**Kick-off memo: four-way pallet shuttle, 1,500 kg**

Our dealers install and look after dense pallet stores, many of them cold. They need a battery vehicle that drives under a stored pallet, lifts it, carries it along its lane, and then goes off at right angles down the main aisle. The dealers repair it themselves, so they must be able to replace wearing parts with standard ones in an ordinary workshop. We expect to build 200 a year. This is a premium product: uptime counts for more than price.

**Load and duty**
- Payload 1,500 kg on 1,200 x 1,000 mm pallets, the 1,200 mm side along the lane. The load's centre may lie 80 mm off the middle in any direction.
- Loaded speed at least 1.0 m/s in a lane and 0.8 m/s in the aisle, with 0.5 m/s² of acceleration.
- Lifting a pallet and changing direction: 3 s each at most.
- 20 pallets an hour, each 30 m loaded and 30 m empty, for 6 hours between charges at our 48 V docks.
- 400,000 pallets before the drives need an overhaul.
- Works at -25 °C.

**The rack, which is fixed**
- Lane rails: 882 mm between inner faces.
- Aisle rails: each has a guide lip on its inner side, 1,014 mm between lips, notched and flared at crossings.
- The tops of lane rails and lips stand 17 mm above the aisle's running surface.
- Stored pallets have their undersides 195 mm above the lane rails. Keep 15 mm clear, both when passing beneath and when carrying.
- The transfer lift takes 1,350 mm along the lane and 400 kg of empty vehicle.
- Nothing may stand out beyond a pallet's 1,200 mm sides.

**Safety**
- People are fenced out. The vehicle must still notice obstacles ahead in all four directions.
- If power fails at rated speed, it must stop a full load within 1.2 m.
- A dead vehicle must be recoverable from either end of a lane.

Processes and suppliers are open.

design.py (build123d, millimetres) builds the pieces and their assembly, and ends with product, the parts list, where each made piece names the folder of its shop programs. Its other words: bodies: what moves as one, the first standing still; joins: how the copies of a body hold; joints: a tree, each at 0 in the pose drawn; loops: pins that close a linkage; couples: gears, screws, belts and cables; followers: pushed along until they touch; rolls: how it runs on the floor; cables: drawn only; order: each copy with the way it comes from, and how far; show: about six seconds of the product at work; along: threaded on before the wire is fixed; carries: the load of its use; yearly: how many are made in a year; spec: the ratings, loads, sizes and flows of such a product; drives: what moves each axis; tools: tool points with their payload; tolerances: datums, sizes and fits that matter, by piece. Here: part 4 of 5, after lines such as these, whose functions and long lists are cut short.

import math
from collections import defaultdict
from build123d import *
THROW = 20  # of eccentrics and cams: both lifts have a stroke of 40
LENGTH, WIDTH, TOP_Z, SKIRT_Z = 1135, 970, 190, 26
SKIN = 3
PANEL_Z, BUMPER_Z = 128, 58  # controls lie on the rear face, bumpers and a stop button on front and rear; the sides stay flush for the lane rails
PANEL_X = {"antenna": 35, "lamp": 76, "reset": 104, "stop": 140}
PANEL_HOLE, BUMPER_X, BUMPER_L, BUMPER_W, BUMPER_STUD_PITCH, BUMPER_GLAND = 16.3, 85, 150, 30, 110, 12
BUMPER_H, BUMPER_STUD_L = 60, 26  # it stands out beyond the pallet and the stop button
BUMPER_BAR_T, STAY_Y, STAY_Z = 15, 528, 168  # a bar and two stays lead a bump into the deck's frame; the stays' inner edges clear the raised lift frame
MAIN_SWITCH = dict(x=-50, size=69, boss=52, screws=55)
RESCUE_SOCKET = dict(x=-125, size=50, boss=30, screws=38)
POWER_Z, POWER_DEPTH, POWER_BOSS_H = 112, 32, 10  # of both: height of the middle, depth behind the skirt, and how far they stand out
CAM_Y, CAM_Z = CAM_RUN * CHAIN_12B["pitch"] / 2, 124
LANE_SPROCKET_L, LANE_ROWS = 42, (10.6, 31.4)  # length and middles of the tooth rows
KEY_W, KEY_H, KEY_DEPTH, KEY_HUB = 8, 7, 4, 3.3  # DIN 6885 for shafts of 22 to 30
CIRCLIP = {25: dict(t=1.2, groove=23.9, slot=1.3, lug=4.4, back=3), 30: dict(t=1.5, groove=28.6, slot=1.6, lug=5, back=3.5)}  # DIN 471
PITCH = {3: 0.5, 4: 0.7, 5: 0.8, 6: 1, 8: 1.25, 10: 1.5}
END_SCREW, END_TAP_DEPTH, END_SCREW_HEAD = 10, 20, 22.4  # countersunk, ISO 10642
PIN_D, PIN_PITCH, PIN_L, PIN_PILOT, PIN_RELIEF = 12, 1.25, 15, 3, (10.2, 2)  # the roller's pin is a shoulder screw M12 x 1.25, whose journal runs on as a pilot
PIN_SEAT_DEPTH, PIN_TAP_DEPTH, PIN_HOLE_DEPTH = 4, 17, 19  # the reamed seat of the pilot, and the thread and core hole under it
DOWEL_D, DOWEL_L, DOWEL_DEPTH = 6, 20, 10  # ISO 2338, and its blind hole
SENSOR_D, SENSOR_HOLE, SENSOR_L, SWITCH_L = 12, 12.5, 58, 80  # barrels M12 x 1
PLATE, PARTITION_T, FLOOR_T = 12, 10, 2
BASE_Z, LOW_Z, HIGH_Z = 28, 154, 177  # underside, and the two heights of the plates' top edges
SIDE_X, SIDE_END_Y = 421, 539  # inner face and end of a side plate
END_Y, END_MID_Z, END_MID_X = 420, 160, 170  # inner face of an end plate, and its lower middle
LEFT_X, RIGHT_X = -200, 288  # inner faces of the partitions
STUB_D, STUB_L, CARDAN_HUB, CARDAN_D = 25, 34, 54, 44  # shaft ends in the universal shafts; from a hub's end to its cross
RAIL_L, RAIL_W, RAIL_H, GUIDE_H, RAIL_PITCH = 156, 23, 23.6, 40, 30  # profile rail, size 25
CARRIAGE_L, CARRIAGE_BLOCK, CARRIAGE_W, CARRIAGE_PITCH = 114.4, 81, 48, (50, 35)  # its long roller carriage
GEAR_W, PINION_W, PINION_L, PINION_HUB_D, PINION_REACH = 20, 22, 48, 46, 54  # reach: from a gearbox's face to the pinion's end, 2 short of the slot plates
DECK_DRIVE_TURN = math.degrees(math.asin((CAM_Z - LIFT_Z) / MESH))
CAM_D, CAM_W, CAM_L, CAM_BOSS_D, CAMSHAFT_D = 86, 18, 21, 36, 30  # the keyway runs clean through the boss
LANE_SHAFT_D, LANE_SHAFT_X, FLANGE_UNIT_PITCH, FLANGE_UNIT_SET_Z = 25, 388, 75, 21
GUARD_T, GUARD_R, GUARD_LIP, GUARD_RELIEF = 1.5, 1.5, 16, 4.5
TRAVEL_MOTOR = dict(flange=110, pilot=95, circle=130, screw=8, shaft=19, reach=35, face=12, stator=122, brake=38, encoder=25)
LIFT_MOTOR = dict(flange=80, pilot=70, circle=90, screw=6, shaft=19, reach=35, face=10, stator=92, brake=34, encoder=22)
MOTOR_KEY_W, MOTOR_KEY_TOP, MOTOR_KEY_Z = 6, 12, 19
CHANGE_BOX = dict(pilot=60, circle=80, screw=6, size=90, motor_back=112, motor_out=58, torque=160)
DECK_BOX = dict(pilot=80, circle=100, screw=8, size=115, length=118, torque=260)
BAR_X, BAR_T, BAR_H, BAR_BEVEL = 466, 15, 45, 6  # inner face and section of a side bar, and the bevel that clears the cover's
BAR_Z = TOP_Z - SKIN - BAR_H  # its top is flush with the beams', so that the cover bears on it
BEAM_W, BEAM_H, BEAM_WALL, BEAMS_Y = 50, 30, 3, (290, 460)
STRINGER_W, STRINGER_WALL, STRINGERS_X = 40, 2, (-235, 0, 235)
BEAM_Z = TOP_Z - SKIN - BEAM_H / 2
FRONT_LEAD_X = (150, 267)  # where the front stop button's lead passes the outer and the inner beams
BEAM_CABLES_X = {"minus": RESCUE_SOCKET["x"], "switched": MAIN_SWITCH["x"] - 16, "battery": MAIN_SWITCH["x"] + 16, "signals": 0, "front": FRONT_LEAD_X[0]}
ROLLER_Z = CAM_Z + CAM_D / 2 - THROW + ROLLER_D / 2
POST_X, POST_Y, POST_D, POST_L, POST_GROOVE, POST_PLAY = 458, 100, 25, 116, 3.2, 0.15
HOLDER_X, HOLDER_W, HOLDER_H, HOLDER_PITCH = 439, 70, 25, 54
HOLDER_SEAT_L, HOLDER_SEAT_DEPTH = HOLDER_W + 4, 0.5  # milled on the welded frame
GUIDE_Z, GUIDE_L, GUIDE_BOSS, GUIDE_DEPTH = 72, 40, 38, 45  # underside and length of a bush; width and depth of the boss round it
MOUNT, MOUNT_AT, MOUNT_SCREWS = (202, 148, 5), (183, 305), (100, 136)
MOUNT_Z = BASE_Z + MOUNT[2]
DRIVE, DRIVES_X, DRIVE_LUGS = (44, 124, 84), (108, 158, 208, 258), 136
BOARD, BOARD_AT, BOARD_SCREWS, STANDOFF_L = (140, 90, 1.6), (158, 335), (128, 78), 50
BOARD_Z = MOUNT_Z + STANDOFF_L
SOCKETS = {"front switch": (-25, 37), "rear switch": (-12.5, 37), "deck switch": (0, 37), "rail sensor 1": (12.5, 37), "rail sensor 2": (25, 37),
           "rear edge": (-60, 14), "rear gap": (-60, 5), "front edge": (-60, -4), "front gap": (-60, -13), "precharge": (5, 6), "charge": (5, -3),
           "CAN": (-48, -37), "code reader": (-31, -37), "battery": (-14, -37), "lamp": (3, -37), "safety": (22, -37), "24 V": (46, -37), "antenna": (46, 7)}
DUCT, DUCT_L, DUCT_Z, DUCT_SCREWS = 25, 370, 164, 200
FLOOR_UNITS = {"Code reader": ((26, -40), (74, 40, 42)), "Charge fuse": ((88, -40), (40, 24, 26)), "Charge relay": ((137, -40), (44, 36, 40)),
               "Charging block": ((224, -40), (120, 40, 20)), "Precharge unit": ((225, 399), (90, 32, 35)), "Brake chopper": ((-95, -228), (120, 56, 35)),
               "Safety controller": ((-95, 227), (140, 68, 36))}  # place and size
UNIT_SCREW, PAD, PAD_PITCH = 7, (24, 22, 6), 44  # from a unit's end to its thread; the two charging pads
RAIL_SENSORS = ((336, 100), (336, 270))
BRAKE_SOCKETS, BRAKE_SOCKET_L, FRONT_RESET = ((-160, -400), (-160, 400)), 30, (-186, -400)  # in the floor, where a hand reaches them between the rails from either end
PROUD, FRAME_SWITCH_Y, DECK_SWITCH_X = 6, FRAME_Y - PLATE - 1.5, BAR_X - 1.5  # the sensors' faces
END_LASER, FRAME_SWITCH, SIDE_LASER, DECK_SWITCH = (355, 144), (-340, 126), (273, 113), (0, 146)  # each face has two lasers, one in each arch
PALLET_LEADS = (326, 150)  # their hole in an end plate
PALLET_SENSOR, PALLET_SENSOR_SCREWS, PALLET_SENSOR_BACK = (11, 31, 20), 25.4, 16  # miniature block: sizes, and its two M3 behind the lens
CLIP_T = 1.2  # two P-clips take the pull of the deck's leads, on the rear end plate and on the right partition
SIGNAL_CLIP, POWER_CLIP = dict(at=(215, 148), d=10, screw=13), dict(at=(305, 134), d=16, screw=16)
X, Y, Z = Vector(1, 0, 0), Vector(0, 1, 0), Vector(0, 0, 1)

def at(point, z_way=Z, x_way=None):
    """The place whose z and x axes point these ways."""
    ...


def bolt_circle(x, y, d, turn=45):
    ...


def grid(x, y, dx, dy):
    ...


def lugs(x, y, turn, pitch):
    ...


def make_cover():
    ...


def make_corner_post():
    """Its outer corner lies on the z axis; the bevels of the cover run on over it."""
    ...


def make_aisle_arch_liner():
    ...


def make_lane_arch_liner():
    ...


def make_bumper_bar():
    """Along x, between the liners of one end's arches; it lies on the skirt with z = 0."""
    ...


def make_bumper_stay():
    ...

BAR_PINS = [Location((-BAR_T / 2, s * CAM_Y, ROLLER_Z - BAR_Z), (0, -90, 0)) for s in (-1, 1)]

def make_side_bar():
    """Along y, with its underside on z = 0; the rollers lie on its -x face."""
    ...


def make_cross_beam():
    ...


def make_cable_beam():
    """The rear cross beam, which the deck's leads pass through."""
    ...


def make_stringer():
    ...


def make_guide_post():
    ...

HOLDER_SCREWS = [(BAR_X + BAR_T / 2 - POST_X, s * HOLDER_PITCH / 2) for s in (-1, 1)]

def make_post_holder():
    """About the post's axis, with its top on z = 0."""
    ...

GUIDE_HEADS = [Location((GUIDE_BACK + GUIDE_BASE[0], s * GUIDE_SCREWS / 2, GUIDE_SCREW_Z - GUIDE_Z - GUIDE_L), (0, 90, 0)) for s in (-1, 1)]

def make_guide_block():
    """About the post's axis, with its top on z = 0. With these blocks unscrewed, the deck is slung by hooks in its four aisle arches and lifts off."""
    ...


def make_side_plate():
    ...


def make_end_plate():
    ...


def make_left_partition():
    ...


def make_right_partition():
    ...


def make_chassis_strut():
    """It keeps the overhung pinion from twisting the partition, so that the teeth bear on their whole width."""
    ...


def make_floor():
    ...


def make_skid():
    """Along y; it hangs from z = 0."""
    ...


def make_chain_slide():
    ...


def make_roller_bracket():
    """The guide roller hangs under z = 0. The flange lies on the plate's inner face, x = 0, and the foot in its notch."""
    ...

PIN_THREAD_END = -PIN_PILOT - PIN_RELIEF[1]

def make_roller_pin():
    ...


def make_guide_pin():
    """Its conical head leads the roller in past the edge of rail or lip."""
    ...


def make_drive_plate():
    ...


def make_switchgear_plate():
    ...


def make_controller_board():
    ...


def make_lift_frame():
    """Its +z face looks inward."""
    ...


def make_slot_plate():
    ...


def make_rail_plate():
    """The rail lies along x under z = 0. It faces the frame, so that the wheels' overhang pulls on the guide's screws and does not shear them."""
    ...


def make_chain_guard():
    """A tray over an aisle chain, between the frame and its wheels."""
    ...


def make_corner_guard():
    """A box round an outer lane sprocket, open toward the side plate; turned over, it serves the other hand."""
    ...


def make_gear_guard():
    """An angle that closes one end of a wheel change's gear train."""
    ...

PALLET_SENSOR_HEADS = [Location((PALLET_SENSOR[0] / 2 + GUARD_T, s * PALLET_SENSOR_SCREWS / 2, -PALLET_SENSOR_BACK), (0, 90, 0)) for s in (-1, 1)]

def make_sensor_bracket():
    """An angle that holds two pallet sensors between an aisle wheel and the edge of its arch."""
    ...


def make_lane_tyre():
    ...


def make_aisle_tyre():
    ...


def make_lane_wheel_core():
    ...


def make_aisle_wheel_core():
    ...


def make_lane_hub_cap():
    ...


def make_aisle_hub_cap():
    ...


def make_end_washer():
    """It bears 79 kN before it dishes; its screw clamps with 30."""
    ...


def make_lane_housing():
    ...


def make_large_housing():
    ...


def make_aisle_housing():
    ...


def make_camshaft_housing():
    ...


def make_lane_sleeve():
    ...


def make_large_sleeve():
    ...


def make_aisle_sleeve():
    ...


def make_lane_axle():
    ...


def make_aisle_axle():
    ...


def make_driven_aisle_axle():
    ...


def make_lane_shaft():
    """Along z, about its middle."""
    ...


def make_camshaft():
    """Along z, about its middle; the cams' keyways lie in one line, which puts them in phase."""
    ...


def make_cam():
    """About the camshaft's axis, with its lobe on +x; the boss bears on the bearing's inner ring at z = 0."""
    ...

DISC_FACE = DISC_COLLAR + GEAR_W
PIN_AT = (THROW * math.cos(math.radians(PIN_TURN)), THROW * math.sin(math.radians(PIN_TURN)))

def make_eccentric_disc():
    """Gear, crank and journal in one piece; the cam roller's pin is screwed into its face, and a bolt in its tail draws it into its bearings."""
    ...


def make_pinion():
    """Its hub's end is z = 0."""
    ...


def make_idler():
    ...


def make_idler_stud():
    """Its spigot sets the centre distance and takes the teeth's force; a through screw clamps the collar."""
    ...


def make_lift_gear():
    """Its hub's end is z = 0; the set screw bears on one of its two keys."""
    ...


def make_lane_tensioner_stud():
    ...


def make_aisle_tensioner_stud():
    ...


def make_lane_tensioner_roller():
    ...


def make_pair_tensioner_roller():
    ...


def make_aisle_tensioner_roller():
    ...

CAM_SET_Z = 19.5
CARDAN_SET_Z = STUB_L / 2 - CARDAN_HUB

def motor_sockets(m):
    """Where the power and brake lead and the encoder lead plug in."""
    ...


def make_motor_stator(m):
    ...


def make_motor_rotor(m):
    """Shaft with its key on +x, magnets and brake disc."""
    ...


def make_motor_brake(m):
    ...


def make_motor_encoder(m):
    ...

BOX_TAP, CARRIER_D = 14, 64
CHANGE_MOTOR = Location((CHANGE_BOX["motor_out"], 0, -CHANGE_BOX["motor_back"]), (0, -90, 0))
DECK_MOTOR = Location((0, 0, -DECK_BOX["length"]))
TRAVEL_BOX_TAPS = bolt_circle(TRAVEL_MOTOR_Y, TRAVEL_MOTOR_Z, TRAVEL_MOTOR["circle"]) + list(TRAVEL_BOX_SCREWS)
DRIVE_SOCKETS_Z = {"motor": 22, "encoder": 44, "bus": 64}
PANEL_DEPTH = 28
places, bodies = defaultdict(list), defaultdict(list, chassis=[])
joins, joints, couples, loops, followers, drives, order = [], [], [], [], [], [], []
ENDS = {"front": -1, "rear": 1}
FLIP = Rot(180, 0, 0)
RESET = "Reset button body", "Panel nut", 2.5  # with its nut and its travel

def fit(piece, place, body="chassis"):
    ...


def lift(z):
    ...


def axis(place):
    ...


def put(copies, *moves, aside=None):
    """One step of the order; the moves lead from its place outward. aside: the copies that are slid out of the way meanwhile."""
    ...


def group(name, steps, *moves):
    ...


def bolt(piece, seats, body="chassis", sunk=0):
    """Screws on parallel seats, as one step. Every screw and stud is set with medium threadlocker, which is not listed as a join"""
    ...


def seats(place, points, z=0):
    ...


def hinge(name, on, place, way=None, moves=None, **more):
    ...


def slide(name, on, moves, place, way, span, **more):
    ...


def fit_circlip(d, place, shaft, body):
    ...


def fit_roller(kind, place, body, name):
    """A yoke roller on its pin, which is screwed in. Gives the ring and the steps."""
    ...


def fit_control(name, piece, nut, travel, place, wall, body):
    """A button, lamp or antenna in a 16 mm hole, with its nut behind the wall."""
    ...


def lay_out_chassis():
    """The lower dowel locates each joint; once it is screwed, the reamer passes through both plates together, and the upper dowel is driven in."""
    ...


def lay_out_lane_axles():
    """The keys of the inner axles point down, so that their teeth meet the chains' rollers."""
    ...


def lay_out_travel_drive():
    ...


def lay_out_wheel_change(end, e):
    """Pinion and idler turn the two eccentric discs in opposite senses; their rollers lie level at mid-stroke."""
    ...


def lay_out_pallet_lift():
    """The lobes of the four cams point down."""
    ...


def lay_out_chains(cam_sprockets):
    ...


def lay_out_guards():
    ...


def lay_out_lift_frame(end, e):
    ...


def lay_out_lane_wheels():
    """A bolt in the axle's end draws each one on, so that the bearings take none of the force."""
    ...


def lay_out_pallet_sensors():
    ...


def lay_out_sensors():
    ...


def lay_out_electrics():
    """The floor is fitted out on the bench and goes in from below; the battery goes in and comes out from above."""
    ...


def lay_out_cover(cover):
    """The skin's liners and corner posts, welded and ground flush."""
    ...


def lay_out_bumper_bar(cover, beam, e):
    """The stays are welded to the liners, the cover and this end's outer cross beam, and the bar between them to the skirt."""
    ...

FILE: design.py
def lay_out_controls():
    rear, front = [lambda x, z, e=e: at((x, e * LENGTH / 2, z), Y * e, X) for e in (1, -1)]
    steps = []
    for name, *control in (("stop", "Stop button body", "Panel nut", 4), ("reset", *RESET), ("lamp", "Status lamp", "Lamp nut", 0), ("antenna", "Antenna", "Panel nut", 0)):
        steps += fit_control(name, *control, rear(PANEL_X[name], PANEL_Z), SKIN, "deck")
    steps += fit_control("front stop", "Stop button body", "Panel nut", 4, front(PANEL_X["stop"], PANEL_Z), SKIN, "deck")
    switch, inlet = rear(MAIN_SWITCH["x"], POWER_Z), rear(RESCUE_SOCKET["x"], POWER_Z)
    pair = [fit("Main switch body", switch, "deck"), fit("Main switch knob", switch, "main switch")]
    hinge("main switch", "deck", switch, range=[0, 90], holds_by=pair)
    for unit, place, parts in ((MAIN_SWITCH, switch, pair), (RESCUE_SOCKET, inlet, fit("Rescue socket", inlet, "deck"))):
        steps += [put(parts, -Y * 48, -Z * 130), bolt("Button screw M5x10", seats(place, grid(0, 0, unit["screws"], unit["screws"])), "deck")]
    for place in [face(s * BUMPER_X, BUMPER_Z) for face in (rear, front) for s in (-1, 1)]:
        steps += [put(fit("Bumper", place, "deck"), axis(place) * 30),
                  put([fit("Flange nut M6", seat, "deck") for seat in seats(place * FLIP, lugs(0, 0, 0, BUMPER_STUD_PITCH), SKIN + BUMPER_BAR_T)], -axis(place) * 12)]
    return steps


def lay_out_deck():
    slide("pallet lift", "chassis", "deck", at((0, 0, TOP_Z)), Z, [0, 2 * THROW])
    beams = [fit("Cable beam" if s * y == BEAMS_Y[1] else "Cross beam", Pos(0, s * y, BEAM_Z), "deck") for y in BEAMS_Y for s in (-1, 1)]
    stringers = [fit("Stringer", Pos(x, 0, BEAM_Z) * Rot(0, 0, 90), "deck") for x in STRINGERS_X]
    bars = [fit("Side bar", at((s * (BAR_X + BAR_T / 2), 0, BAR_Z), Z, X * s), "deck") for s in (-1, 1)]
    joins.extend([[beam, bar, "weld"] for beam in beams for bar in bars] + [[stringer, beam, "weld"] for stringer in stringers for beam in beams[:2]])
    cover = fit("Cover", Pos(), "deck")
    joins.extend([member, cover, "weld"] for member in beams + stringers + bars)  # stitched from below, clear of the rollers' seats
    frame = [put(bars[0]), put(beams, X * 20), put(stringers, Z * 40), put(bars[1], X * 20)]
    steps, closing = [put(cover), *group("deck frame", frame, -Z * 170), *lay_out_cover(cover),
                      *lay_out_bumper_bar(cover, beams[-2], -1), *lay_out_bumper_bar(cover, beams[-1], 1)], []
    mouths = [(x, BEAMS_Y[1]) for x in BEAM_CABLES_X.values()] + [(FRONT_LEAD_X[0], -BEAMS_Y[1]), (FRONT_LEAD_X[1], -BEAMS_Y[0]), (FRONT_LEAD_X[1], BEAMS_Y[0])]
    for s in (-1, 1):
        steps.append(put([fit("Beam grommet", at((x, y + s * (BEAM_W - BEAM_WALL) / 2, BEAM_Z), Y), "deck") for x, y in mouths], Y * s * 8))
    for s, side in ((-1, "left"), (1, "right")):
        for end, e in ENDS.items():
            ring, more = fit_roller("Cam roller", at((s * BAR_X, e * CAM_Y, ROLLER_Z), -X * s), "deck", f"{side} {end} deck roller")
            steps += more
            followers.append({"joint": "pallet lift", "between": [ring, cams[s, e]], "toward": -1})
            place, guide = [at((s * POST_X, e * POST_Y, z), Z, X * s) for z in (BAR_Z + HOLDER_SEAT_DEPTH, GUIDE_Z + GUIDE_L)]
            holder, post = fit("Post holder", place, "deck"), fit("Guide post", place * lift(-POST_L), "deck")
            block, bush = fit("Guide block", guide), fit("Post bush", guide * lift(-GUIDE_L))
            joins.extend([[post, holder, "press"], [bush, block, "press"]])
            unit = [put(block), put(bush, Z * 45), *group(f"{side} {end} post", [put(holder), put(post, Z * 120)], Z * 90),
                    fit_circlip(25, place * lift(POST_GROOVE + CIRCLIP[25]["t"] - POST_L) * Rot(0, 0, 90), post, "deck")]
            order.extend([*group(f"{side} {end} guide", unit, X * s * 20), bolt("Screw M8x20", [guide * head for head in GUIDE_HEADS])])
            closing.append(bolt("Screw M8x40", seats(place * FLIP, HOLDER_SCREWS, HOLDER_H), "deck"))
    # The deck is lowered on to posts that already stand in their bushes; the holders are screwed to it last, and so line themselves up
    order.extend([*group("deck", steps + lay_out_controls(), Z * 180), *closing])


lane_wheels, lane_drivers, cams, carrying = {}, {}, {}, []
lay_out_chassis()
lay_out_lane_axles()
lay_out_travel_drive()
for end_name, end_sign in ENDS.items():
    lay_out_wheel_change(end_name, end_sign)
camshaft_sprockets = lay_out_pallet_lift()
lay_out_sensors()
lay_out_chains(camshaft_sprockets)
lay_out_guards()
for end_name, end_sign in ENDS.items():
    lay_out_lift_frame(end_name, end_sign)
lay_out_lane_wheels()
lay_out_pallet_sensors()
lay_out_electrics()
lay_out_deck()


# ---- The pieces


def made(name, material, finish, *threads):
    return {name: {"folder": name.lower().replace(" ", "_"), "material": material, "finish": finish, **({"threads": list(threads)} if threads else {})}}


def bought(name, label, material=None, finish=None, grams=None, threads=None, **more):
    words = {"bought": label, "material": material, "finish": finish, "grams": grams, "threads": threads, **more}
    return {name: {word: value for word, value in words.items() if value}}


def thread(d, start, end, male=False, pitch=None):
    return {"male": male, "d": d, "pitch": pitch or PITCH[d], "from": Vector(start), "to": Vector(end)}


def taps(d, points, z, depth, place=Location()):
    return [thread(d, (place * Pos(x, y, z)).position, (place * Pos(x, y, z + depth)).position) for x, y in points]


def motor_parts(kind, label, grams):
    looks = {"stator": ("electrical steel", "black paint"), "rotor": ("steel", "steel"), "brake": ("steel", "dark grey paint"), "encoder": ("PA6-GF30", "red plastic")}
    return {name: words for (part, look), g in zip(looks.items(), grams) for name, words in bought(f"{kind} {part}", label, *look, g).items()}


GREEN, BLACK, TYRE, S355, ALLOY, ALUMINIUM = "#1f8050 paint", "black paint", "#38383c rubber", "structural steel S355", "alloy steel 42CrMo4", "aluminium 6061-T6"
CASE_STEEL = "case-hardening steel 16MnCr5"
TRAVEL_BOX = "two-output bevel-helical gearbox, 11.5:1 to a hollow shaft 25 and 16:1 to two shafts 25, lip seals, cold grease"
ANGLE_BOX = "right-angle planetary gearbox size 90, 100:1, 160 N m, lip seals, cold grease"
STRAIGHT_BOX = "planetary gearbox size 115, 100:1, 260 N m, taper roller bearings for 7 kN radial, lip seals, cold grease"
CARDAN = "telescopic universal shaft, 44 across, bores 25 keyed, 250 N m"
SPHERICAL = "sealed spherical roller bearing 22206-2RS C3, 30 x 62 x 25, 64 kN"  # C3, like the ball bearings: in the cartridges both rings are pressed
GUIDE = f"profile rail 25, {RAIL_L} long, with a long roller carriage, 73 kN and 991 N m static"
ROLLER = "yoke track roller NATV15-PP, 15 x 35 x 19, needle bearing, sealed, 23 kN static"
RESET_BUTTON, ISOLATOR = "push button for a 16 mm hole, momentary, 24 V, 1 NO", "rotary battery isolator switch 58 V 275 A, lockable, for a 52 mm hole"
FLANGE_UNIT, STOP_BUTTON = "oval flanged bearing unit KFL005, shaft 25, grub screws", "emergency stop mushroom switch for a 16 mm hole, latching, 24 V, 2 NC"
CHARGER, LAMP = "charging contact block, two poles, 60 V 40 A", "flashing signal lamp with buzzer, 16 mm, LED, 24 V"
PANEL_NUT = [thread(16, (0, 0, 0), (0, 0, 4), pitch=1)]
BARREL = lambda length: [thread(SENSOR_D, (0, 0, -1), (0, 0, 6 - length), True, 1)]
PANEL_THREAD = [thread(16, (0, 0, -0.5), (0, 0, -12), True, 1)]
INPUT_TAP = [thread(5, (18, 0, MOTOR_KEY_Z), (MOTOR_KEY_TOP + 0.3, 0, MOTOR_KEY_Z))]
OUTPUT_TAP = taps(END_SCREW, [(0, 0)], PINION_REACH, -END_TAP_DEPTH - 2)
set_thread = lambda z, r0, r1: [thread(6, (r0, 0, z), (r1, 0, z))]
unit_taps = lambda name: taps(5, lugs(0, 0, 0, FLOOR_UNITS[name][1][0] - 2 * UNIT_SCREW), 0, 10)
power_taps = lambda unit: taps(5, grid(0, 0, unit["screws"], unit["screws"]), -SKIN, -10)
PIN_THREAD = thread(PIN_D, (0, 0, PIN_THREAD_END), (0, 0, -PIN_L), True, PIN_PITCH)
pin_tap = lambda mouth, depth=PIN_TAP_DEPTH: thread(PIN_D, *[(mouth * lift(-z)).position for z in (PIN_SEAT_DEPTH, depth)], pitch=PIN_PITCH)
PALLET_SENSOR_TAPS = [tap for head in PALLET_SENSOR_HEADS for tap in taps(3, [(0, 0)], -GUARD_T, -PALLET_SENSOR[0], head)]

pieces = {
    **made("Cover", "steel DC01", GREEN), **made("Corner post", "mild steel S235", GREEN),
    **made("Aisle arch liner", "mild steel S235", GREEN), **made("Lane arch liner", "mild steel S235", GREEN),
    **made("Bumper bar", S355, GREEN), **made("Bumper stay", S355, GREEN),
    **made("Side bar", S355, GREEN, *[pin_tap(mouth, BAR_T) for mouth in BAR_PINS]), **made("Cross beam", S355, GREEN), **made("Cable beam", S355, GREEN), **made("Stringer", S355, GREEN),
    **made("Guide post", "steel C45", "steel"), **made("Post holder", ALUMINIUM, "aluminium"), **made("Guide block", ALUMINIUM, "aluminium"),
    **made("Side plate", S355, BLACK), **made("End plate", S355, BLACK), **made("Left partition", S355, BLACK), **made("Right partition", S355, BLACK),
    **made("Chassis strut", "steel C45", "blackened steel"),
    **made("Floor", "steel DC01", "zinc steel"), **made("Drive plate", "aluminium 5052-H32", "aluminium"), **made("Switchgear plate", "aluminium 5052-H32", "aluminium"),
    **made("Controller board", "FR4", "green plastic"),
    **made("Skid", "mild steel S235", "zinc steel"), **made("Chain slide", "acetal (POM)", "black plastic"), **made("Sensor bracket", "steel DC01", BLACK),
    **made("Roller bracket", "steel C45", "blackened steel", pin_tap(FLIP)), **made("Roller pin", ALLOY, "steel", PIN_THREAD), **made("Guide pin", ALLOY, "steel", PIN_THREAD),
    **made("Lift frame", S355, BLACK), **made("Slot plate", CASE_STEEL, "steel"), **made("Rail plate", "steel C45", "blackened steel"),
    **made("Chain guard", "steel DC01", BLACK), **made("Corner guard", "steel DC01", BLACK), **made("Gear guard", "steel DC01", BLACK),
    **made("Lane wheel core", "steel C45", "#55585c paint"), **made("Aisle wheel core", "steel C45", "#55585c paint"),
    **made("Lane hub cap", ALUMINIUM, "#55585c aluminium"), **made("Aisle hub cap", ALUMINIUM, "#55585c aluminium"), **made("End washer", ALLOY, "blackened steel"),
    **made("Lane housing", "steel C45", "blackened steel"), **made("Large housing", "steel C45", "blackened steel"), **made("Camshaft housing", "steel C45", "blackened steel"),
    **made("Aisle housing", "steel C45", "blackened steel"), **made("Lane sleeve", S355, "steel"), **made("Large sleeve", S355, "steel"), **made("Aisle sleeve", S355, "steel"),
    **made("Lane axle", ALLOY, "steel"), **made("Aisle axle", ALLOY, "steel"), **made("Driven aisle axle", ALLOY, "steel"),
    **made("Lane shaft", "steel C45", "steel"), **made("Camshaft", ALLOY, "steel"), **made("Cam", CASE_STEEL, "steel"),
    **made("Eccentric disc", ALLOY, "steel", pin_tap(Pos(*PIN_AT, DISC_FACE))), **made("Pinion", CASE_STEEL, "steel"), **made("Idler", ALLOY, "steel"), **made("Lift gear", CASE_STEEL, "steel"),
    **made("Idler stud", "steel C45", "steel"), **made("Lane tensioner stud", "steel C45", "blackened steel"), **made("Aisle tensioner stud", "steel C45", "blackened steel"),
    **made("Lane tensioner roller", "acetal (POM)", "black plastic"), **made("Aisle tensioner roller", "acetal (POM)", "black plastic"),
    **made("Pair tensioner roller", "acetal (POM)", "black plastic"),

    **bought("Lane tyre", "press-on tyre 110 x 40, bore 66 H8, hot-cast polyurethane 95 Shore A on a steel band, 450 kg", "polyurethane on steel", TYRE, 460),
    **bought("Aisle tyre", "press-on tyre 150 x 42, bore 90 H8, hot-cast polyurethane 95 Shore A on a steel band, 650 kg", "polyurethane on steel", TYRE, 830),
    **motor_parts("Travel motor", "brushless servo motor 48 V 1500 W, 4.8 N m, 3000 rpm, flange 110, 24 V spring brake 8 N m, encoder", (4600, 1300, 1100, 200)),
    **motor_parts("Lift motor", "brushless servo motor 48 V 750 W, 2.4 N m, 3000 rpm, flange 80, 24 V spring brake, absolute encoder", (2100, 650, 650, 120)),
    **bought("Travel gearbox case", TRAVEL_BOX, "aluminium", "#5a7896 paint", 8200, taps(8, TRAVEL_BOX_TAPS, 0, -20)),
    **bought("Travel gearbox input", TRAVEL_BOX, "steel", "steel", 900, INPUT_TAP), **bought("Travel gearbox lane output", TRAVEL_BOX, "steel", "steel", 1100),
    **bought("Travel gearbox aisle output", TRAVEL_BOX, "steel", "steel", 750),
    **bought("Angle gearbox case", ANGLE_BOX, "aluminium", "aluminium", 3900, taps(6, bolt_circle(0, 0, CHANGE_BOX["circle"]), 0, -BOX_TAP) + taps(6, bolt_circle(0, 0, LIFT_MOTOR["circle"]), 0, BOX_TAP, CHANGE_MOTOR)),
    **bought("Angle gearbox input", ANGLE_BOX, "steel", "steel", 350, INPUT_TAP), **bought("Angle gearbox output", ANGLE_BOX, "steel", "steel", 1500, OUTPUT_TAP),
    **bought("Straight gearbox case", STRAIGHT_BOX, "steel", "aluminium", 5600, taps(8, bolt_circle(0, 0, DECK_BOX["circle"]), 0, -BOX_TAP) + taps(6, bolt_circle(0, 0, LIFT_MOTOR["circle"], 45 + DECK_DRIVE_TURN), 0, BOX_TAP, DECK_MOTOR)),
    **bought("Straight gearbox input", STRAIGHT_BOX, "steel", "steel", 300, INPUT_TAP), **bought("Straight gearbox output", STRAIGHT_BOX, "steel", "steel", 1450, OUTPUT_TAP),
    **bought("Universal shaft hub", CARDAN, "steel", "blackened steel", 330, set_thread(CARDAN_SET_Z, CARDAN_D / 2, STUB_D / 2 + KEY_HUB)), **bought("Universal shaft cross", CARDAN, "steel", "steel", 70),
    **bought("Universal shaft sleeve", CARDAN, "steel", "blackened steel", 620), **bought("Universal shaft spline", CARDAN, "steel", "steel", 480),
    **bought("Double sprocket", "sprocket 08B-1 for two single chains, 15 teeth, bore 25, keyway 8", "steel C45", "steel", 390, set_thread(LANE_SPROCKET_L / 2, 23, 12.5 + KEY_HUB)),
    **bought("Single sprocket", "sprocket 08B-1 with long hub, 15 teeth, bore 25, keyway 8", "steel C45", "steel", 340),
    **bought("Aisle sprocket", "sprocket 08B-1, 16 teeth, bore 30, keyway 8", "steel C45", "blackened steel", 240),
    **bought("Camshaft sprocket", "sprocket 12B-1, 16 teeth, bore 30, two keyways 8", "steel C45", "steel", 720, set_thread(CAM_SET_Z, 28, CAMSHAFT_D / 2 + KEY_HUB)),
    **bought("Clamp sprocket", "sprocket 12B-1, 16 teeth, bore 55", "steel C45", "steel", 650),
    **bought("Locking assembly", "self-centring taper locking assembly 30 x 55, six screws M6, 480 N m", "steel", "steel", 360),

    **bought("Lane chain", "roller chain 08B-1, simplex, 66 pitches", "steel", "grey steel", 590), **bought("Pair chain", "roller chain 08B-1, simplex, 34 pitches", "steel", "grey steel", 300),
    **bought("Aisle chain", "roller chain 08B-1, simplex, 102 pitches", "steel", "blackened steel", 905), **bought("Camshaft chain", "roller chain 12B-1, simplex, 58 pitches", "steel", "grey steel", 1330),
    **bought("Bearing 6205 outer ring", "ball bearing 6205-2RS C3, 25 x 52 x 15", "bearing steel", "steel", 90), **bought("Bearing 6205 inner ring", "ball bearing 6205-2RS C3, 25 x 52 x 15", "bearing steel", "steel", 40),
    **bought("Bearing 6206 outer ring", "ball bearing 6206-2RS C3, 30 x 62 x 16", "bearing steel", "steel", 135), **bought("Bearing 6206 inner ring", "ball bearing 6206-2RS C3, 30 x 62 x 16", "bearing steel", "steel", 65),
    **bought("Bearing 4205 outer ring", "two-row ball bearing 4205-2RS C3, 25 x 52 x 18", "bearing steel", "steel", 115), **bought("Bearing 4205 inner ring", "two-row ball bearing 4205-2RS C3, 25 x 52 x 18", "bearing steel", "steel", 50),
    **bought("Bearing 4206 outer ring", "two-row ball bearing 4206-2RS C3, 30 x 62 x 20", "bearing steel", "steel", 180), **bought("Bearing 4206 inner ring", "two-row ball bearing 4206-2RS C3, 30 x 62 x 20", "bearing steel", "steel", 80),
    **bought("Bearing 22206 outer ring", SPHERICAL, "bearing steel", "steel", 255), **bought("Bearing 22206 inner ring", SPHERICAL, "bearing steel", "steel", 85),
    **bought("Flange bearing housing", FLANGE_UNIT, "zinc", "zinc", 170), **bought("Flange bearing inner ring", FLANGE_UNIT, "bearing steel", "steel", 70, set_thread(FLANGE_UNIT_SET_Z, 18.5, LANE_SHAFT_D / 2)),
    **bought("Guide rail", GUIDE, "bearing steel", "ground steel", 480), **bought("Guide carriage", GUIDE, "bearing steel", "ground steel", 750, taps(6, grid(0, 0, *CARRIAGE_PITCH), GUIDE_H, -8)),
    **bought("Cam roller inner ring", ROLLER, "bearing steel", "steel", 30), **bought("Cam roller ring", ROLLER, "bearing steel", "steel", 75),
    **bought("Guide roller inner ring", ROLLER, "bearing steel", "steel", 30), **bought("Guide roller ring", ROLLER, "bearing steel", "steel", 75),
    **bought("Idler bush", "wrapped composite bush 25 x 28 x 20", "steel", "bronze", 19), **bought("Post bush", "wrapped composite bush 25 x 28 x 40", "steel", "bronze", 37),

    **bought("Battery", "lithium iron phosphate battery 48 V 30 Ah, 150 A peak, with protection, thermistors, heater, plugs and RS-485", "steel", "#2a4f8f paint", 16000),
    **bought("Servo drive", "servo drive 48 V, 40 A, 110 A peak, CANopen, two-channel safe torque off, brake output 24 V", "aluminium", "dark grey paint", 650, taps(4, [(DRIVE[1] / 2 - 8, 0)], DRIVE[2], -8)),
    **bought("Busbar", "insulated comb busbar, two poles, 125 A", "PA6-GF30 V0", "orange plastic", 180),
    **bought("Fuse holder", "fuse holder with fuse 58 V 100 A", "PA6-GF30 V0", "black plastic", 90), **bought("Minus post", "power distribution block 125 A", "PA6-GF30 V0", "blue plastic", 70),
    **bought("Contactor", "sealed DC contactor 150 A with a mirror contact, coil 24 V 2 W", "PA6-GF30 V0", "black plastic", 300), **bought("Safety relay", "safety relay 24 V, two channels, monitored reset, for stop buttons, bumpers and two safe outputs", "PA6-GF30 V0", "yellow plastic", 170),
    **bought("Converter", "DC converter 48 V to 24 V 6 A, fused", "aluminium", "aluminium", 280),
    **bought("Code reader", "position code reader 24 V, RS-485", "aluminium", "blue paint", 170, unit_taps("Code reader")),
    **bought("Charging block", CHARGER, "PA6-GF30 V0", "black plastic", 200, unit_taps("Charging block")),
    **bought("Charge fuse", "fuse holder with fuse 58 V 30 A", "PA6-GF30 V0", "black plastic", 40, unit_taps("Charge fuse")),
    **bought("Charge relay", "sealed DC relay 60 V 50 A, normally open, coil 24 V 2 W", "PA6-GF30 V0", "black plastic", 120, unit_taps("Charge relay")),
    **bought("Precharge unit", "precharge relay 60 V with resistor 22 ohm and fuse 3 A, coil 24 V 1 W", "aluminium", "aluminium", 150, unit_taps("Precharge unit")),
    **bought("Brake chopper", "shunt regulator with braking resistor, clamps at 57 V, 50 A peak, 3 kJ", "aluminium", "aluminium", 450, unit_taps("Brake chopper")),
    **bought("Safety controller", "safety controller 24 V, eight inputs 4 to 20 mA, CANopen Safety, two safe outputs, reset input and output", "PA6-GF30 V0", "yellow plastic", 340, unit_taps("Safety controller")),
    **bought("Brake socket", "panel socket M12, two poles, 24 V 4 A, with blocking diodes and cap", "brass", "nickel", 15, BARREL(BRAKE_SOCKET_L)),
    **bought("Pallet edge sensor", "photoelectric sensor 11 x 20 x 31, background suppression, 24 V, 0.3 m", "ABS", "black plastic", 15, PALLET_SENSOR_TAPS),
    **bought("Pallet gap sensor", "laser distance sensor 11 x 20 x 31, 24 V, 1.5 m", "ABS", "black plastic", 15, PALLET_SENSOR_TAPS),
    **bought("Obstacle laser", "laser distance sensor M12, 24 V, 4 m, output 4 to 20 mA", "stainless steel", "black plastic", 35, BARREL(SENSOR_L)),
    **bought("Rail sensor", "photoelectric sensor M12, 24 V", "stainless steel", "steel", 30, BARREL(SENSOR_L)),
    **bought("Frame switch", "inductive proximity sensor M12, long, 24 V", "brass", "nickel", 40, BARREL(SWITCH_L)),
    **bought("Deck switch", "inductive proximity sensor M12, 24 V", "brass", "nickel", 30, BARREL(SENSOR_L)),
    **bought("Stop button body", STOP_BUTTON, "PA6", "yellow plastic", 10, PANEL_THREAD), **bought("Stop button head", STOP_BUTTON, "PA6", "red plastic", 6),
    **bought("Reset button body", RESET_BUTTON, "stainless steel", "steel", 14, PANEL_THREAD), **bought("Reset button head", RESET_BUTTON, "PA6", "blue plastic", 1),
    **bought("Main switch body", ISOLATOR, "PA6-GF30 V0", "black plastic", 190, power_taps(MAIN_SWITCH)), **bought("Main switch knob", ISOLATOR, "PA6", "red plastic", 16),
    **bought("Rescue socket", "panel socket 58 V 120 A, two poles, touch-proof, with cap", "PA6-GF30 V0", "black plastic", 120, power_taps(RESCUE_SOCKET)),
    **bought("Status lamp", LAMP, "PC", "amber plastic", 9, PANEL_THREAD), **bought("Lamp nut", LAMP, "PA6", "black plastic", 1, PANEL_NUT),
    **bought("Antenna", "Wi-Fi puck antenna, 2.4 GHz, for a 16 mm hole", "ASA", "black plastic", 40, PANEL_THREAD),
    **bought("Bumper", "safety edge 30 x 60, 150 long, two studs M6", "aluminium and EPDM", "black rubber", 100, [thread(6, (x, 0, 0), (x, 0, -BUMPER_STUD_L), True) for x, _ in lugs(0, 0, 0, BUMPER_STUD_PITCH)]),
    **bought("Cable duct", "slotted cable duct 25 x 25", "PVC", "grey plastic", 50), **bought("Grommet", "rubber grommet for a 26 mm hole, 10 mm plate", "rubber EPDM", "black rubber", 4),
    **bought("Beam grommet", "rubber grommet for a 16 mm hole, 16 x 10, 3 mm panel", "rubber EPDM", "black rubber", 1), **bought("Cable clip", "nylon P-clip 10 mm, 10 wide, M4", "PA6", "black plastic", 1),
    **bought("Sensor grommet", "rubber grommet for a 12.5 mm hole, 12 mm plate", "rubber EPDM", "black rubber", 1), **bought("Power cable clip", "nylon P-clip 16 mm, 10 wide, M4", "PA6", "black plastic", 1.5),

    **bought("Circlip 25", "shaft circlip DIN 471 25 x 1.2", "spring steel", "blackened steel", 2, flexible=True), **bought("Circlip 30", "shaft circlip DIN 471 30 x 1.5", "spring steel", "blackened steel", 3.3, flexible=True),
    **bought("Flange nut M6", "serrated flange nut M6, DIN 6923", "steel", "zinc steel", 3, taps(6, [(0, 0)], 0, 6)),
    **bought("Clinch nut", "CLINCH M6"), **bought("Lock nut", "ISO7040 M5"),
    **bought("Flange nut M10", "serrated flange nut M10, DIN 6923", "steel", "zinc steel", 13, taps(10, [(0, 0)], 0, 10)), **bought("Dowel", f"ISO2338 {DOWEL_D}x{DOWEL_L}"),
    **bought("Spacer", "round spacer M5 x 22, plain, outside 10", "aluminium", "aluminium", 3.4), **bought("Blanking plug", "ribbed plug for a 12.5 mm hole", "LDPE", "black plastic", 1),
    **bought("Large washer", "wide washer 8.4 x 24 x 2, DIN 9021", "steel", "zinc steel", 6), **bought("Access plug", "ribbed plug for a 70 mm hole", "LDPE", "black plastic", 14),
    **bought("Sensor nut", "sensor nut M12 x 1", "brass", "nickel", 4, [thread(SENSOR_D, (0, 0, 0), (0, 0, 4), pitch=1)]),
    **bought("Panel nut", "panel nut M16 x 1", "PA6", "grey plastic", 1.5, PANEL_NUT),
    **bought("Standoff", "hexagon standoff M3 x 50, male and female", "brass", "nickel", 10, [thread(3, (0, 0, 0), (0, 0, -4.5), True), *taps(3, [(0, 0)], STANDOFF_L, -8)]),
}
for piece in places:
    kind, _, size = piece.rpartition(" ")
    if kind in ("Screw", "Button screw", "Countersunk screw", "Set screw"):
        pieces |= bought(piece, f"{dict(Screw='ISO4762', Button='ISO7380', Countersunk='ISO10642', Set='ISO4026')[kind.split()[0]]} {size}")
    elif kind == "Key":
        pieces |= bought(piece, f"parallel key DIN6885 A {size.replace('x', ' x ')}, steel C45", "steel C45", "steel")


def copies(piece, shape):
    return [place * shape for place in places[piece]]


# ---- Cables: power runs in the right duct, signals in the left one; each lead ends in a keyed plug


def lead(d, finish, *corners, on_deck=math.inf):
    """A cable by the corners of its way, each bent to BEND diameters; from the corner on_deck onward it rides with the deck."""
    points = [Vector(c) for c in corners]
    ways = [(b - a).normalized() for a, b in zip(points, points[1:])]
    through = [(0, points[0], ways[0])]
    for k, (corner, before, after) in enumerate(zip(points[1:], ways, ways[1:]), 1):
        back = BEND * d * math.tan(math.radians(before.get_angle(after)) / 2)
        through += [(k, corner - before * back, before), (k, corner + after * back, after)]
    through.append((len(ways), points[-1], ways[-1]))
    return {"d": d, "finish": finish + " rubber", "through": [["deck" if k >= on_deck else "chassis", point, way] for k, point, way in through]}


def board_socket(name, z=BOARD_Z + BOARD[2]):
    return BOARD_AT[0] + SOCKETS[name][0], BOARD_AT[1] + SOCKETS[name][1], z


def into_board(name, y, z):
    """Along x to a sensor's socket, and down into it."""
    return (board_socket(name)[0], y, z), board_socket(name, z - 28), board_socket(name)


def out_of_drive(k, name, y, x=0):
    z = MOUNT_Z + DRIVE_SOCKETS_Z[name]
    return (DRIVES_X[k] + x, DRIVE[1] / 2 + 1.5 - MOUNT_AT[1], z), (DRIVES_X[k] + x, y, z)


def into_motor(m, copy, k, y):
    """From this y into a motor's power socket (0) or encoder socket (1)."""
    plug = (places[("Lift" if m is LIFT_MOTOR else "Travel") + " motor stator"][copy] * Pos(motor_sockets(m)[k])).position
    return (plug.X, y, plug.Z), plug


def left_duct(x, row=0):
    """From front to rear, rising between the deck's cross beams; the lasers' leads lie in the upper row."""
    low, high = CABLE_Z + row * DUCT_ROW, DUCT_Z - 7 + row * DUCT_ROW
    return (x, -248, low), (x, -205, high), (x, 205, high), *[(x, 248, low)] * (not row)


def from_front_laser(k):
    """Through the left duct, and down into the safety controller."""
    x, y = 5 * k - 192, 258 - 5 * k
    *way, (_, _, z) = left_duct(x, 1)
    return *way, (x, y, z), (-90, y, z), (-90, y, SAFETY_Z)


def from_rear_laser(k, y, z):
    """Forward over the rear lift motor, and down into the safety controller."""
    x = 8 * k - 60
    return (x, y, z), (x, 250, z), (x, 250, SAFETY_Z)


def out_of_laser(s, e, side=False):
    """Those in the side plates pass over the lane chains."""
    if side:
        return (s * LASER_X, e * SIDE_LASER[0], SIDE_LASER[1]), (s * 368, e * SIDE_LASER[0], SIDE_LASER[1])
    return (s * END_LASER[0], e * LASER_Y, END_LASER[1]), (s * END_LASER[0], e * 362, END_LASER[1])


def from_brake_socket(x, y, turn, end):
    """Along the left partition, and into the underside of the travel motor's brake."""
    e, top = math.copysign(1, y), BASE_Z - FLOOR_T - PROUD + BRAKE_SOCKET_L
    return (x, y, top), (x, y, 66), (-182, e * 378, 66), (-182, e * 345, 45), (-182, turn, 45), (-59, turn, 45), (-59, end, 45)


def to_deck(x, u, w, control):
    """Through the clip, round a loop that lets the deck be lifted off, and through the rear beam to a control; u and w are the lead's place in the bundle."""
    y, z, high = END_Y - SIGNAL_CLIP["d"] / 2 - CLIP_T + u, SIGNAL_CLIP["at"][1] + w, BEAM_Z + w
    return ((x, y, z), (190, y, z), (130, y, high), (100 - u, y, high), (100 - u, 352 + u, high), (u - 140, 352 + u, high), (u - 140, 384 - u, high), (u, 384 - u, high),
            (u, 530 - 2.5 * u + 4 * w, high), (PANEL_X[control], CONTROL_Y, high), (PANEL_X[control], CONTROL_Y, CONTROL_TOP))


def in_power_clip(k, y):
    """A point on the line of one of the three leads in the clip."""
    u, w = ((-3.6, -2.1), (0, 4.2), (3.6, -2.1))[k]
    return RIGHT_X - POWER_CLIP["d"] / 2 - CLIP_T + u, y, POWER_CLIP["at"][1] + w


def power_to_deck(k, name):
    """From the clip round the same loop, and through the rear beam down to main switch or rescue socket."""
    x, step = BEAM_CABLES_X[name], 8 * k
    way = [(190, 324 + step), (step - 190, 324 + step), (step - 190, 409 - step), (x, 409 - step), (x, POWER_Y)]
    top = POWER_Z + (RESCUE_SOCKET if name == "minus" else MAIN_SWITCH)["size"] / 2
    return in_power_clip(k, 334 + step), *[(*corner, BEAM_Z) for corner in way], (x, POWER_Y, top)


def from_pallet_sensor(end, name, y, z):
    """Up beside the wheel and clear of the laser's beam, through the frame's notch and the end plate's grommet, and down to this y and z."""
    e, place = ENDS[end], places[f"Pallet {name} sensor"][end == "rear"]
    outlet = [(place * Pos(0, PALLET_SENSOR[1] / 2 + reach, -PALLET_SENSOR[2] / 2)).position for reach in (0, 8)]
    beside, rise = (1.9, [(353, 506, 88), (340, 505, 120)]) if name == "gap" else (-1.9, [(336, 512, 126)])
    (x, high), (far, out, _) = PALLET_LEADS, rise[-1]
    way = [*rise, (far, out, high), (far, 480, high), (x + beside, 450, high), (x + beside, 405, high), (x + beside, abs(y), z)]
    return *outlet, *[(-e * u, e * v, w) for u, v, w in way]


BEND, CABLE_Z, PLUG_Y, PLUG_Z = 3.3, 146, 175, 157  # the level between gearboxes and deck beams; the battery's plugs
DUCT_ROW, SAFETY_Z, BUMPER_LEAD_Y = 5.5, BASE_Z + FLOOR_UNITS["Safety controller"][1][2], 533
LASER_Y, LASER_X, SWITCH_Y = END_Y + PLATE + PROUD - SENSOR_L, SIDE_X + PLATE + PROUD - SENSOR_L, FRAME_SWITCH_Y - SWITCH_L
RAIL_SENSOR_Z, CONTROL_Y, GLAND_Y = BASE_Z - FLOOR_T - PROUD + SENSOR_L, LENGTH / 2 - PANEL_DEPTH + 6, LENGTH / 2 - SKIN - BUMPER_BAR_T - 1
CONTROL_TOP, CONTROL_FOOT, POWER_Y = PANEL_Z + 7.5, PANEL_Z - 7.5, LENGTH / 2 - SKIN - POWER_DEPTH / 2
cables = [
    # 48 V: battery, fuse, main switch, contactor, busbar, and back; rescue socket; brake chopper
    lead(7, "red", (145, PLUG_Y, PLUG_Z), (145, 250, PLUG_Z), (145, 250, 63)),
    lead(7, "red", (187, 250, 63), (187, 250, 148), (286, 250, 148), in_power_clip(2, 282), *power_to_deck(2, "battery"), on_deck=6),
    lead(7, "red", (235, 260, 97), (235, 260, 138), in_power_clip(1, 270), *power_to_deck(1, "switched"), on_deck=5),
    lead(7, "red", (263, 260, 97), (263, 260, 116), (278, 215, 159), (278, -251, 159), (278, -251, 127)),
    lead(7, "black", (94, PLUG_Y, PLUG_Z), (94, 250, PLUG_Z), (94, 250, 63)),
    lead(7, "black", (106, 250, 63), (106, 250, 125), (150, 232, 135), (268, 228, CABLE_Z), (268, 192, 159), (268, -251, 159), (268, -251, 127)),
    lead(7, "black", (106, 263, 63), (106, 263, 134), (200, 276, 132), in_power_clip(0, 276), *power_to_deck(0, "minus"), on_deck=6),
    lead(7, "red", (MAIN_SWITCH["x"] - MAIN_SWITCH["size"] / 2, POWER_Y, POWER_Z), (RESCUE_SOCKET["x"] + RESCUE_SOCKET["size"] / 2, POWER_Y, POWER_Z), on_deck=0),
    lead(9, "black", (-35, -249, 48), (20, -249, 48), (20, -251, 122), (80, -251, 122)),
    # Charging: contacts, relay, fuse, battery, and back; the relay's coil
    lead(5, "red", (190, -40, 48), (190, -40, 95), (149, -40, 95), (149, -40, 68)),
    lead(5, "red", (134, -46, 68), (134, -46, 95), (98, -40, 95), (98, -40, 54)),
    lead(5, "red", (82, -40, 54), (82, -40, PLUG_Z), (82, PLUG_Y - 30, PLUG_Z)),
    lead(5, "black", (204, -40, 48), (204, -40, PLUG_Z), (150, 10, PLUG_Z), (150, PLUG_Y - 30, PLUG_Z)),
    lead(3, "grey", (122, -29, 68), (122, -29, 152), (60, 10, 152), (60, 220, 152), (85, 306, 152), (125, 316, 136), board_socket("charge", 125), board_socket("charge")),
    # Converter, and its 24 V to board and safety relay; precharge unit across the contactor, and its coil
    lead(4, "red", (235, 267, 92), (235, 286, 92), (235, 286, 48), (235, 322, 48), (202, 322, 48)),
    lead(4, "black", (108, 269, 52), (108, 280, 52), (122, 296, 48), (122, 307, 48)),
    lead(4, "red", (195, 307, 48), (195, 270, 48), (204, 270, 110), board_socket("24 V", 110), board_socket("24 V")),
    lead(4, "red", (202, 350, 48), (250.75, 350, 48)),
    lead(3, "red", (239.5, 265.3, 92), (239.5, 399, 92), (239.5, 399, 63)),
    lead(3, "red", (258.5, 265.3, 92), (245, 282, 92), (245, 399, 92), (245, 399, 63)),
    lead(3, "grey", board_socket("precharge"), board_socket("precharge", 104), (164, 399, 104), (195, 399, 104), (195, 399, 63)),
    # Phases and brake, and encoder: front wheel change, travel, pallet lift, rear wheel change
    lead(9, "orange", *out_of_drive(0, "motor", -210), (10, -210, 55), (-50, -220, 92), *into_motor(LIFT_MOTOR, 0, 0, -220)),
    lead(6, "green", *out_of_drive(0, "encoder", -221), (40, -221, 77), (-110, -236, 77), *into_motor(LIFT_MOTOR, 0, 1, -236)),
    lead(12, "orange", *out_of_drive(1, "motor", -198), (25, -198, 55), (-35, -190, 90), *into_motor(TRAVEL_MOTOR, 0, 0, -190)),
    lead(6, "green", *out_of_drive(1, "encoder", -212), (60, -182, 74), (15, -176, 74), *into_motor(TRAVEL_MOTOR, 0, 1, -170)),
    lead(9, "orange", *out_of_drive(2, "motor", -204), (150, -204, 92), *into_motor(LIFT_MOTOR, 2, 0, -204)),
    lead(6, "green", *out_of_drive(2, "encoder", -221, -8), (178, -203, 100), (130, -190, 103), (80, -192, 103), *into_motor(LIFT_MOTOR, 2, 1, -192)),
    lead(9, "orange", *out_of_drive(3, "motor", -211), (322, -211, 55), (321, -140, 33), (321, 130, 33), (322, 208, 56), (10, 208, 56), (-50, 220, 92), *into_motor(LIFT_MOTOR, 1, 0, 220)),
    lead(6, "green", *out_of_drive(3, "encoder", -221), (280, -221, 66), (312, -221, 66), (312, -190, 66), (312, -150, 32), (312, 130, 32), (312, 196, 62), (60, 196, 68), (20, 230, 77), (-110, 236, 77), *into_motor(LIFT_MOTOR, 1, 1, 236)),
    # CAN, safe torque off and the brakes' 24 V from drive to drive; CAN to the safety controller and on to the board; RS-485 from battery and code reader
    *[lead(4.5, "violet", *out_of_drive(k, "bus", -225, 9), *out_of_drive(k + 1, "bus", -225, -9)[::-1]) for k in range(3)],
    lead(4.5, "violet", *out_of_drive(0, "bus", -225, -9), (99, -225, CABLE_Z), (-90, -225, CABLE_Z), (-180, -225, 170), (-180, 225, 170), (-145, 225, 170), (-145, 225, SAFETY_Z)),
    lead(4.5, "violet", (-130, 225, SAFETY_Z), (-130, 225, CABLE_Z), (-90, 235, CABLE_Z), board_socket("CAN", CABLE_Z), board_socket("CAN")),
    lead(4, "grey", (132, PLUG_Y, PLUG_Z), (132, 228, PLUG_Z), (136, 262, 120), board_socket("battery", 120), board_socket("battery")),
    lead(4, "grey", (50, -40, 70), (50, -40, 152), (50, 220, 152), (84, 262, 138), (98, 284, 125), board_socket("code reader", 125), board_socket("code reader")),
    # Lasers to the safety controller: left and right, front and rear, in the end plate and in the side plate
    lead(4, "grey", *out_of_laser(-1, -1, True), (-330, -300, 135), (-310, -355, 135), (-186, -355, 135), (-192, -322, 151.5), *from_front_laser(0)),
    lead(4, "grey", *out_of_laser(-1, -1), (-250, -361, 134), (-180, -361, 134), (-187, -322, 151.5), *from_front_laser(1)),
    lead(4, "grey", *out_of_laser(1, -1), (315, -362, 138), (130, -362, 138), (85, -362, 151.5), (-132, -362, 151.5), (-182, -272, 151.5), *from_front_laser(2)),
    lead(4, "grey", *out_of_laser(1, -1, True), (340, -305, 138), (334, -356, 138), (130, -356, 138), (85, -356, 151.5), (-127, -356, 151.5), (-177, -268, 151.5), *from_front_laser(3)),
    lead(4, "grey", *out_of_laser(-1, 1, True), (-330, 300, 135), (-310, 355, 135), (-170, 355, 135), (-110, 351, 139.5), *from_rear_laser(0, 351, 139.5)),
    lead(4, "grey", *out_of_laser(-1, 1), (-320, 355, 142), (-250, 357.5, 139.5), (-170, 357.5, 139.5), (-110, 356, 139.5), *from_rear_laser(1, 356, 139.5)),
    lead(4, "grey", *out_of_laser(1, 1), (315, 365, 135), (275, 365, 135), (215, 397, 140.5), *from_rear_laser(2, 397, 140.5)),
    lead(4, "grey", *out_of_laser(1, 1, True), (340, 305, 138), (334, 360, 138), (272, 360, 138), (213, 392, 140.5), *from_rear_laser(3, 392, 140.5)),
    # Lift switches and rail sensors
    lead(4, "grey", (FRAME_SWITCH[0], -SWITCH_Y, FRAME_SWITCH[1]), (FRAME_SWITCH[0], -362, FRAME_SWITCH[1]), (-176, -362, 127), (-182, -320, 140), *left_duct(-186),
         (-186, 334, CABLE_Z), *into_board("front switch", 334, CABLE_Z)),
    lead(4, "grey", (FRAME_SWITCH[0], SWITCH_Y, FRAME_SWITCH[1]), (FRAME_SWITCH[0], 362, FRAME_SWITCH[1]), (-170, 362, 127), (-130, 380, 127), (-80, 380, CABLE_Z), *into_board("rear switch", 380, CABLE_Z)),
    lead(4, "grey", (DECK_SWITCH_X - SENSOR_L, *DECK_SWITCH), (320, *DECK_SWITCH), (320, 300, CABLE_Z), (320, 355, 135), *into_board("deck switch", 355, 135)),
    lead(4, "grey", (*RAIL_SENSORS[0], RAIL_SENSOR_Z), (*RAIL_SENSORS[0], CABLE_Z), (328, 280, CABLE_Z), (328, 357, 128), *into_board("rail sensor 1", 357, 128)),
    lead(4, "grey", (*RAIL_SENSORS[1], RAIL_SENSOR_Z), (*RAIL_SENSORS[1], 128), (336, 364, 128), *into_board("rail sensor 2", 364, 128)),
    # Pallet sensors
    *[lead(3.5, "grey", *from_pallet_sensor("front", name, y, 133), (130, y, 133), (85, y, CABLE_Z), (x + 50, y, CABLE_Z), (x, y + 90, CABLE_Z), *left_duct(x),
           (x, turn, CABLE_Z), *into_board(f"front {name}", turn, CABLE_Z)) for name, y, x, turn in (("edge", -363, -181, 328), ("gap", -358, -177, 322))],
    *[lead(3.5, "grey", *from_pallet_sensor("rear", name, y, 136), (-150, y, 136), (-90, y, CABLE_Z), *into_board(f"rear {name}", y, CABLE_Z)) for name, y in (("edge", 365.5), ("gap", 361))],
    # Stop circuit: board, relay, contactor's coil and mirror contact, drives; the two stop buttons and the four bumpers in series, and the reset button
    lead(4, "yellow", board_socket("safety"), board_socket("safety", 120), (257, 314, 120), (257, 314, 103)),
    lead(4, "yellow", (266, 303, 95), (266, 303, 112), (256, 277, 112), (256, 277, 87)),
    lead(5, "yellow", (273.25, 335, 80), (316, 335, 80), (316, 285, 80), (314, 262, 153), (314, 20, 153), (314, -10, 138), (273, -10, 138), (250, -50, 153), (250, -218, 153),
         *out_of_drive(3, "bus", -222, 9)[::-1]),
    lead(4, "yellow", (264, 344, 103), (264, 344, 118), (264, 382, 118), *to_deck(264, 2.2, -1.2, "stop"), on_deck=8),
    lead(4, "yellow", (PANEL_X["stop"] - 7.5, CONTROL_Y, PANEL_Z), (PANEL_X["reset"] + 7.5, CONTROL_Y, PANEL_Z), on_deck=0),
    *[lead(4, "yellow", (PANEL_X["stop"], e * CONTROL_Y, CONTROL_FOOT), (PANEL_X["stop"], e * CONTROL_Y, 110), (PANEL_X["stop"], e * BUMPER_LEAD_Y, 85),
           (PANEL_X["stop"], e * BUMPER_LEAD_Y, BUMPER_Z), (BUMPER_X + 2.5, e * BUMPER_LEAD_Y, BUMPER_Z), (BUMPER_X + 2.5, e * GLAND_Y, BUMPER_Z), on_deck=0) for e in (-1, 1)],
    *[lead(4, "yellow", (BUMPER_X - 2.5, e * GLAND_Y, BUMPER_Z), (BUMPER_X - 2.5, e * BUMPER_LEAD_Y, BUMPER_Z), (-BUMPER_X, e * BUMPER_LEAD_Y, BUMPER_Z),
           (-BUMPER_X, e * GLAND_Y, BUMPER_Z), on_deck=0) for e in (-1, 1)],
    # From the rear stop button to the front one, all on the deck: round the loops, and between the right stringer and the right duct
    lead(4, "yellow", (PANEL_X["stop"], CONTROL_Y + 5.5, CONTROL_TOP), (PANEL_X["stop"], CONTROL_Y + 5.5, BEAM_Z), (FRONT_LEAD_X[0], 500, BEAM_Z), (FRONT_LEAD_X[0], 375, BEAM_Z),
         (FRONT_LEAD_X[1], 375, BEAM_Z), (FRONT_LEAD_X[1], 250, BEAM_Z), (259, 200, BEAM_Z), (259, -200, BEAM_Z), (FRONT_LEAD_X[1], -250, BEAM_Z), (FRONT_LEAD_X[1], -375, BEAM_Z),
         (FRONT_LEAD_X[0], -375, BEAM_Z), (FRONT_LEAD_X[0], -500, BEAM_Z), (PANEL_X["stop"], -CONTROL_Y, BEAM_Z), (PANEL_X["stop"], -CONTROL_Y, CONTROL_TOP), on_deck=0),
    # The safety controller's 24 V, safe outputs and reset to the relay; the front reset button; the two sockets that release the travel brake
    lead(4, "yellow", (-25, 225, 45), (281, 225, 45), (281, 272, 45), (268, 282, 45), (268, 294, 45)),
    lead(4, "yellow", (FRONT_RESET[0], FRONT_RESET[1] + 7.5, 48), (FRONT_RESET[0], -380, 48), (-191, -345, 31.5), (-191, 215, 31.5), (-165, 215, 36)),
    *[lead(4, "red", *from_brake_socket(*socket_at, *way)) for socket_at, way in zip(BRAKE_SOCKETS, ((-150, -106.2), (0, -37.8)))],
    # Lamp and antenna on the deck
    lead(4, "grey", board_socket("lamp"), board_socket("lamp", 110), (240, 330, 110), (244, 378, 110), *to_deck(244, -2.2, -1.2, "lamp"), on_deck=9),
    lead(3, "black", board_socket("antenna"), board_socket("antenna", 118), (254, 346, 118), (254, 380, 118), *to_deck(254, 0, 2.4, "antenna"), on_deck=9),
]


if __name__ == "__main__":
    assembly = Compound(children=[
        *copies("Cover", make_cover()),  # Cover
        *copies("Corner post", make_corner_post()),  # Corner post
        *copies("Aisle arch liner", make_aisle_arch_liner()),  # Aisle arch liner
        *copies("Lane arch liner", make_lane_arch_liner()),  # Lane arch liner
        *copies("Bumper bar", make_bumper_bar()),  # Bumper bar
        *copies("Bumper stay", make_bumper_stay()),  # Bumper stay
        *copies("Side bar", make_side_bar()),  # Side bar
        *copies("Cross beam", make_cross_beam()),  # Cross beam
        *copies("Cable beam", make_cable_beam()),  # Cable beam
        *copies("Stringer", make_stringer()),  # Stringer
        *copies("Guide post", make_guide_post()),  # Guide post
        *copies("Post holder", make_post_holder()),  # Post holder
        *copies("Guide block", make_guide_block()),  # Guide block
        *copies("Side plate", make_side_plate()),  # Side plate
        *copies("End plate", make_end_plate()),  # End plate
        *copies("Left partition", make_left_partition()),  # Left partition
        *copies("Right partition", make_right_partition()),  # Right partition
        *copies("Chassis strut", make_chassis_strut()),  # Chassis strut
        *copies("Floor", make_floor()),  # Floor
        *copies("Skid", make_skid()),  # Skid
        *copies("Chain slide", make_chain_slide()),  # Chain slide
        *copies("Roller bracket", make_roller_bracket()),  # Roller bracket
        *copies("Roller pin", make_roller_pin()),  # Roller pin
        *copies("Guide pin", make_guide_pin()),  # Guide pin
        *copies("Drive plate", make_drive_plate()),  # Drive plate
        *copies("Switchgear plate", make_switchgear_plate()),  # Switchgear plate
        *copies("Controller board", make_controller_board()),  # Controller board
        *copies("Lift frame", make_lift_frame()),  # Lift frame
        *copies("Slot plate", make_slot_plate()),  # Slot plate
        *copies("Rail plate", make_rail_plate()),  # Rail plate
        *copies("Chain guard", make_chain_guard()),  # Chain guard
        *copies("Corner guard", make_corner_guard()),  # Corner guard
        *copies("Gear guard", make_gear_guard()),  # Gear guard
        *copies("Sensor bracket", make_sensor_bracket()),  # Sensor bracket
        *copies("Lane tyre", make_lane_tyre()),  # Lane tyre
        *copies("Aisle tyre", make_aisle_tyre()),  # Aisle tyre
        *copies("Lane wheel core", make_lane_wheel_core()),  # Lane wheel core
        *copies("Aisle wheel core", make_aisle_wheel_core()),  # Aisle wheel core
        *copies("Lane hub cap", make_lane_hub_cap()),  # Lane hub cap
        *copies("Aisle hub cap", make_aisle_hub_cap()),  # Aisle hub cap
        *copies("End washer", make_end_washer()),  # End washer
        *copies("Lane housing", make_lane_housing()),  # Lane housing
        *copies("Large housing", make_large_housing()),  # Large housing
        *copies("Aisle housing", make_aisle_housing()),  # Aisle housing
        *copies("Camshaft housing", make_camshaft_housing()),  # Camshaft housing
        *copies("Lane sleeve", make_lane_sleeve()),  # Lane sleeve
        *copies("Large sleeve", make_large_sleeve()),  # Large sleeve
        *copies("Aisle sleeve", make_aisle_sleeve()),  # Aisle sleeve
        *copies("Lane axle", make_lane_axle()),  # Lane axle
        *copies("Aisle axle", make_aisle_axle()),  # Aisle axle
        *copies("Driven aisle axle", make_driven_aisle_axle()),  # Driven aisle axle
        *copies("Lane shaft", make_lane_shaft()),  # Lane shaft
        *copies("Camshaft", make_camshaft()),  # Camshaft
        *copies("Cam", make_cam()),  # Cam
        *copies("Eccentric disc", make_eccentric_disc()),  # Eccentric disc
        *copies("Pinion", make_pinion()),  # Pinion
        *copies("Idler", make_idler()),  # Idler
        *copies("Lift gear", make_lift_gear()),  # Lift gear
        *copies("Idler stud", make_idler_stud()),  # Idler stud
        *copies("Lane tensioner stud", make_lane_tensioner_stud()),  # Lane tensioner stud
        *copies("Aisle tensioner stud", make_aisle_tensioner_stud()),  # Aisle tensioner stud
        *copies("Lane tensioner roller", make_lane_tensioner_roller()),  # Lane tensioner roller
        *copies("Pair tensioner roller", make_pair_tensioner_roller()),  # Pair tensioner roller
        *copies("Aisle tensioner roller", make_aisle_tensioner_roller()),  # Aisle tensioner roller
        *copies("Travel motor stator", make_motor_stator(TRAVEL_MOTOR)),  # Travel motor stator
        *copies("Travel motor rotor", make_motor_rotor(TRAVEL_MOTOR)),  # Travel motor rotor
        *copies("Travel motor brake", make_motor_brake(TRAVEL_MOTOR)),  # Travel motor brake
        *copies("Travel motor encoder", make_motor_encoder(TRAVEL_MOTOR)),  # Travel motor encoder
        *copies("Lift motor stator", make_motor_stator(LIFT_MOTOR)),  # Lift motor stator
        *copies("Lift motor rotor", make_motor_rotor(LIFT_MOTOR)),  # Lift motor rotor
        *copies("Lift motor brake", make_motor_brake(LIFT_MOTOR)),  # Lift motor brake
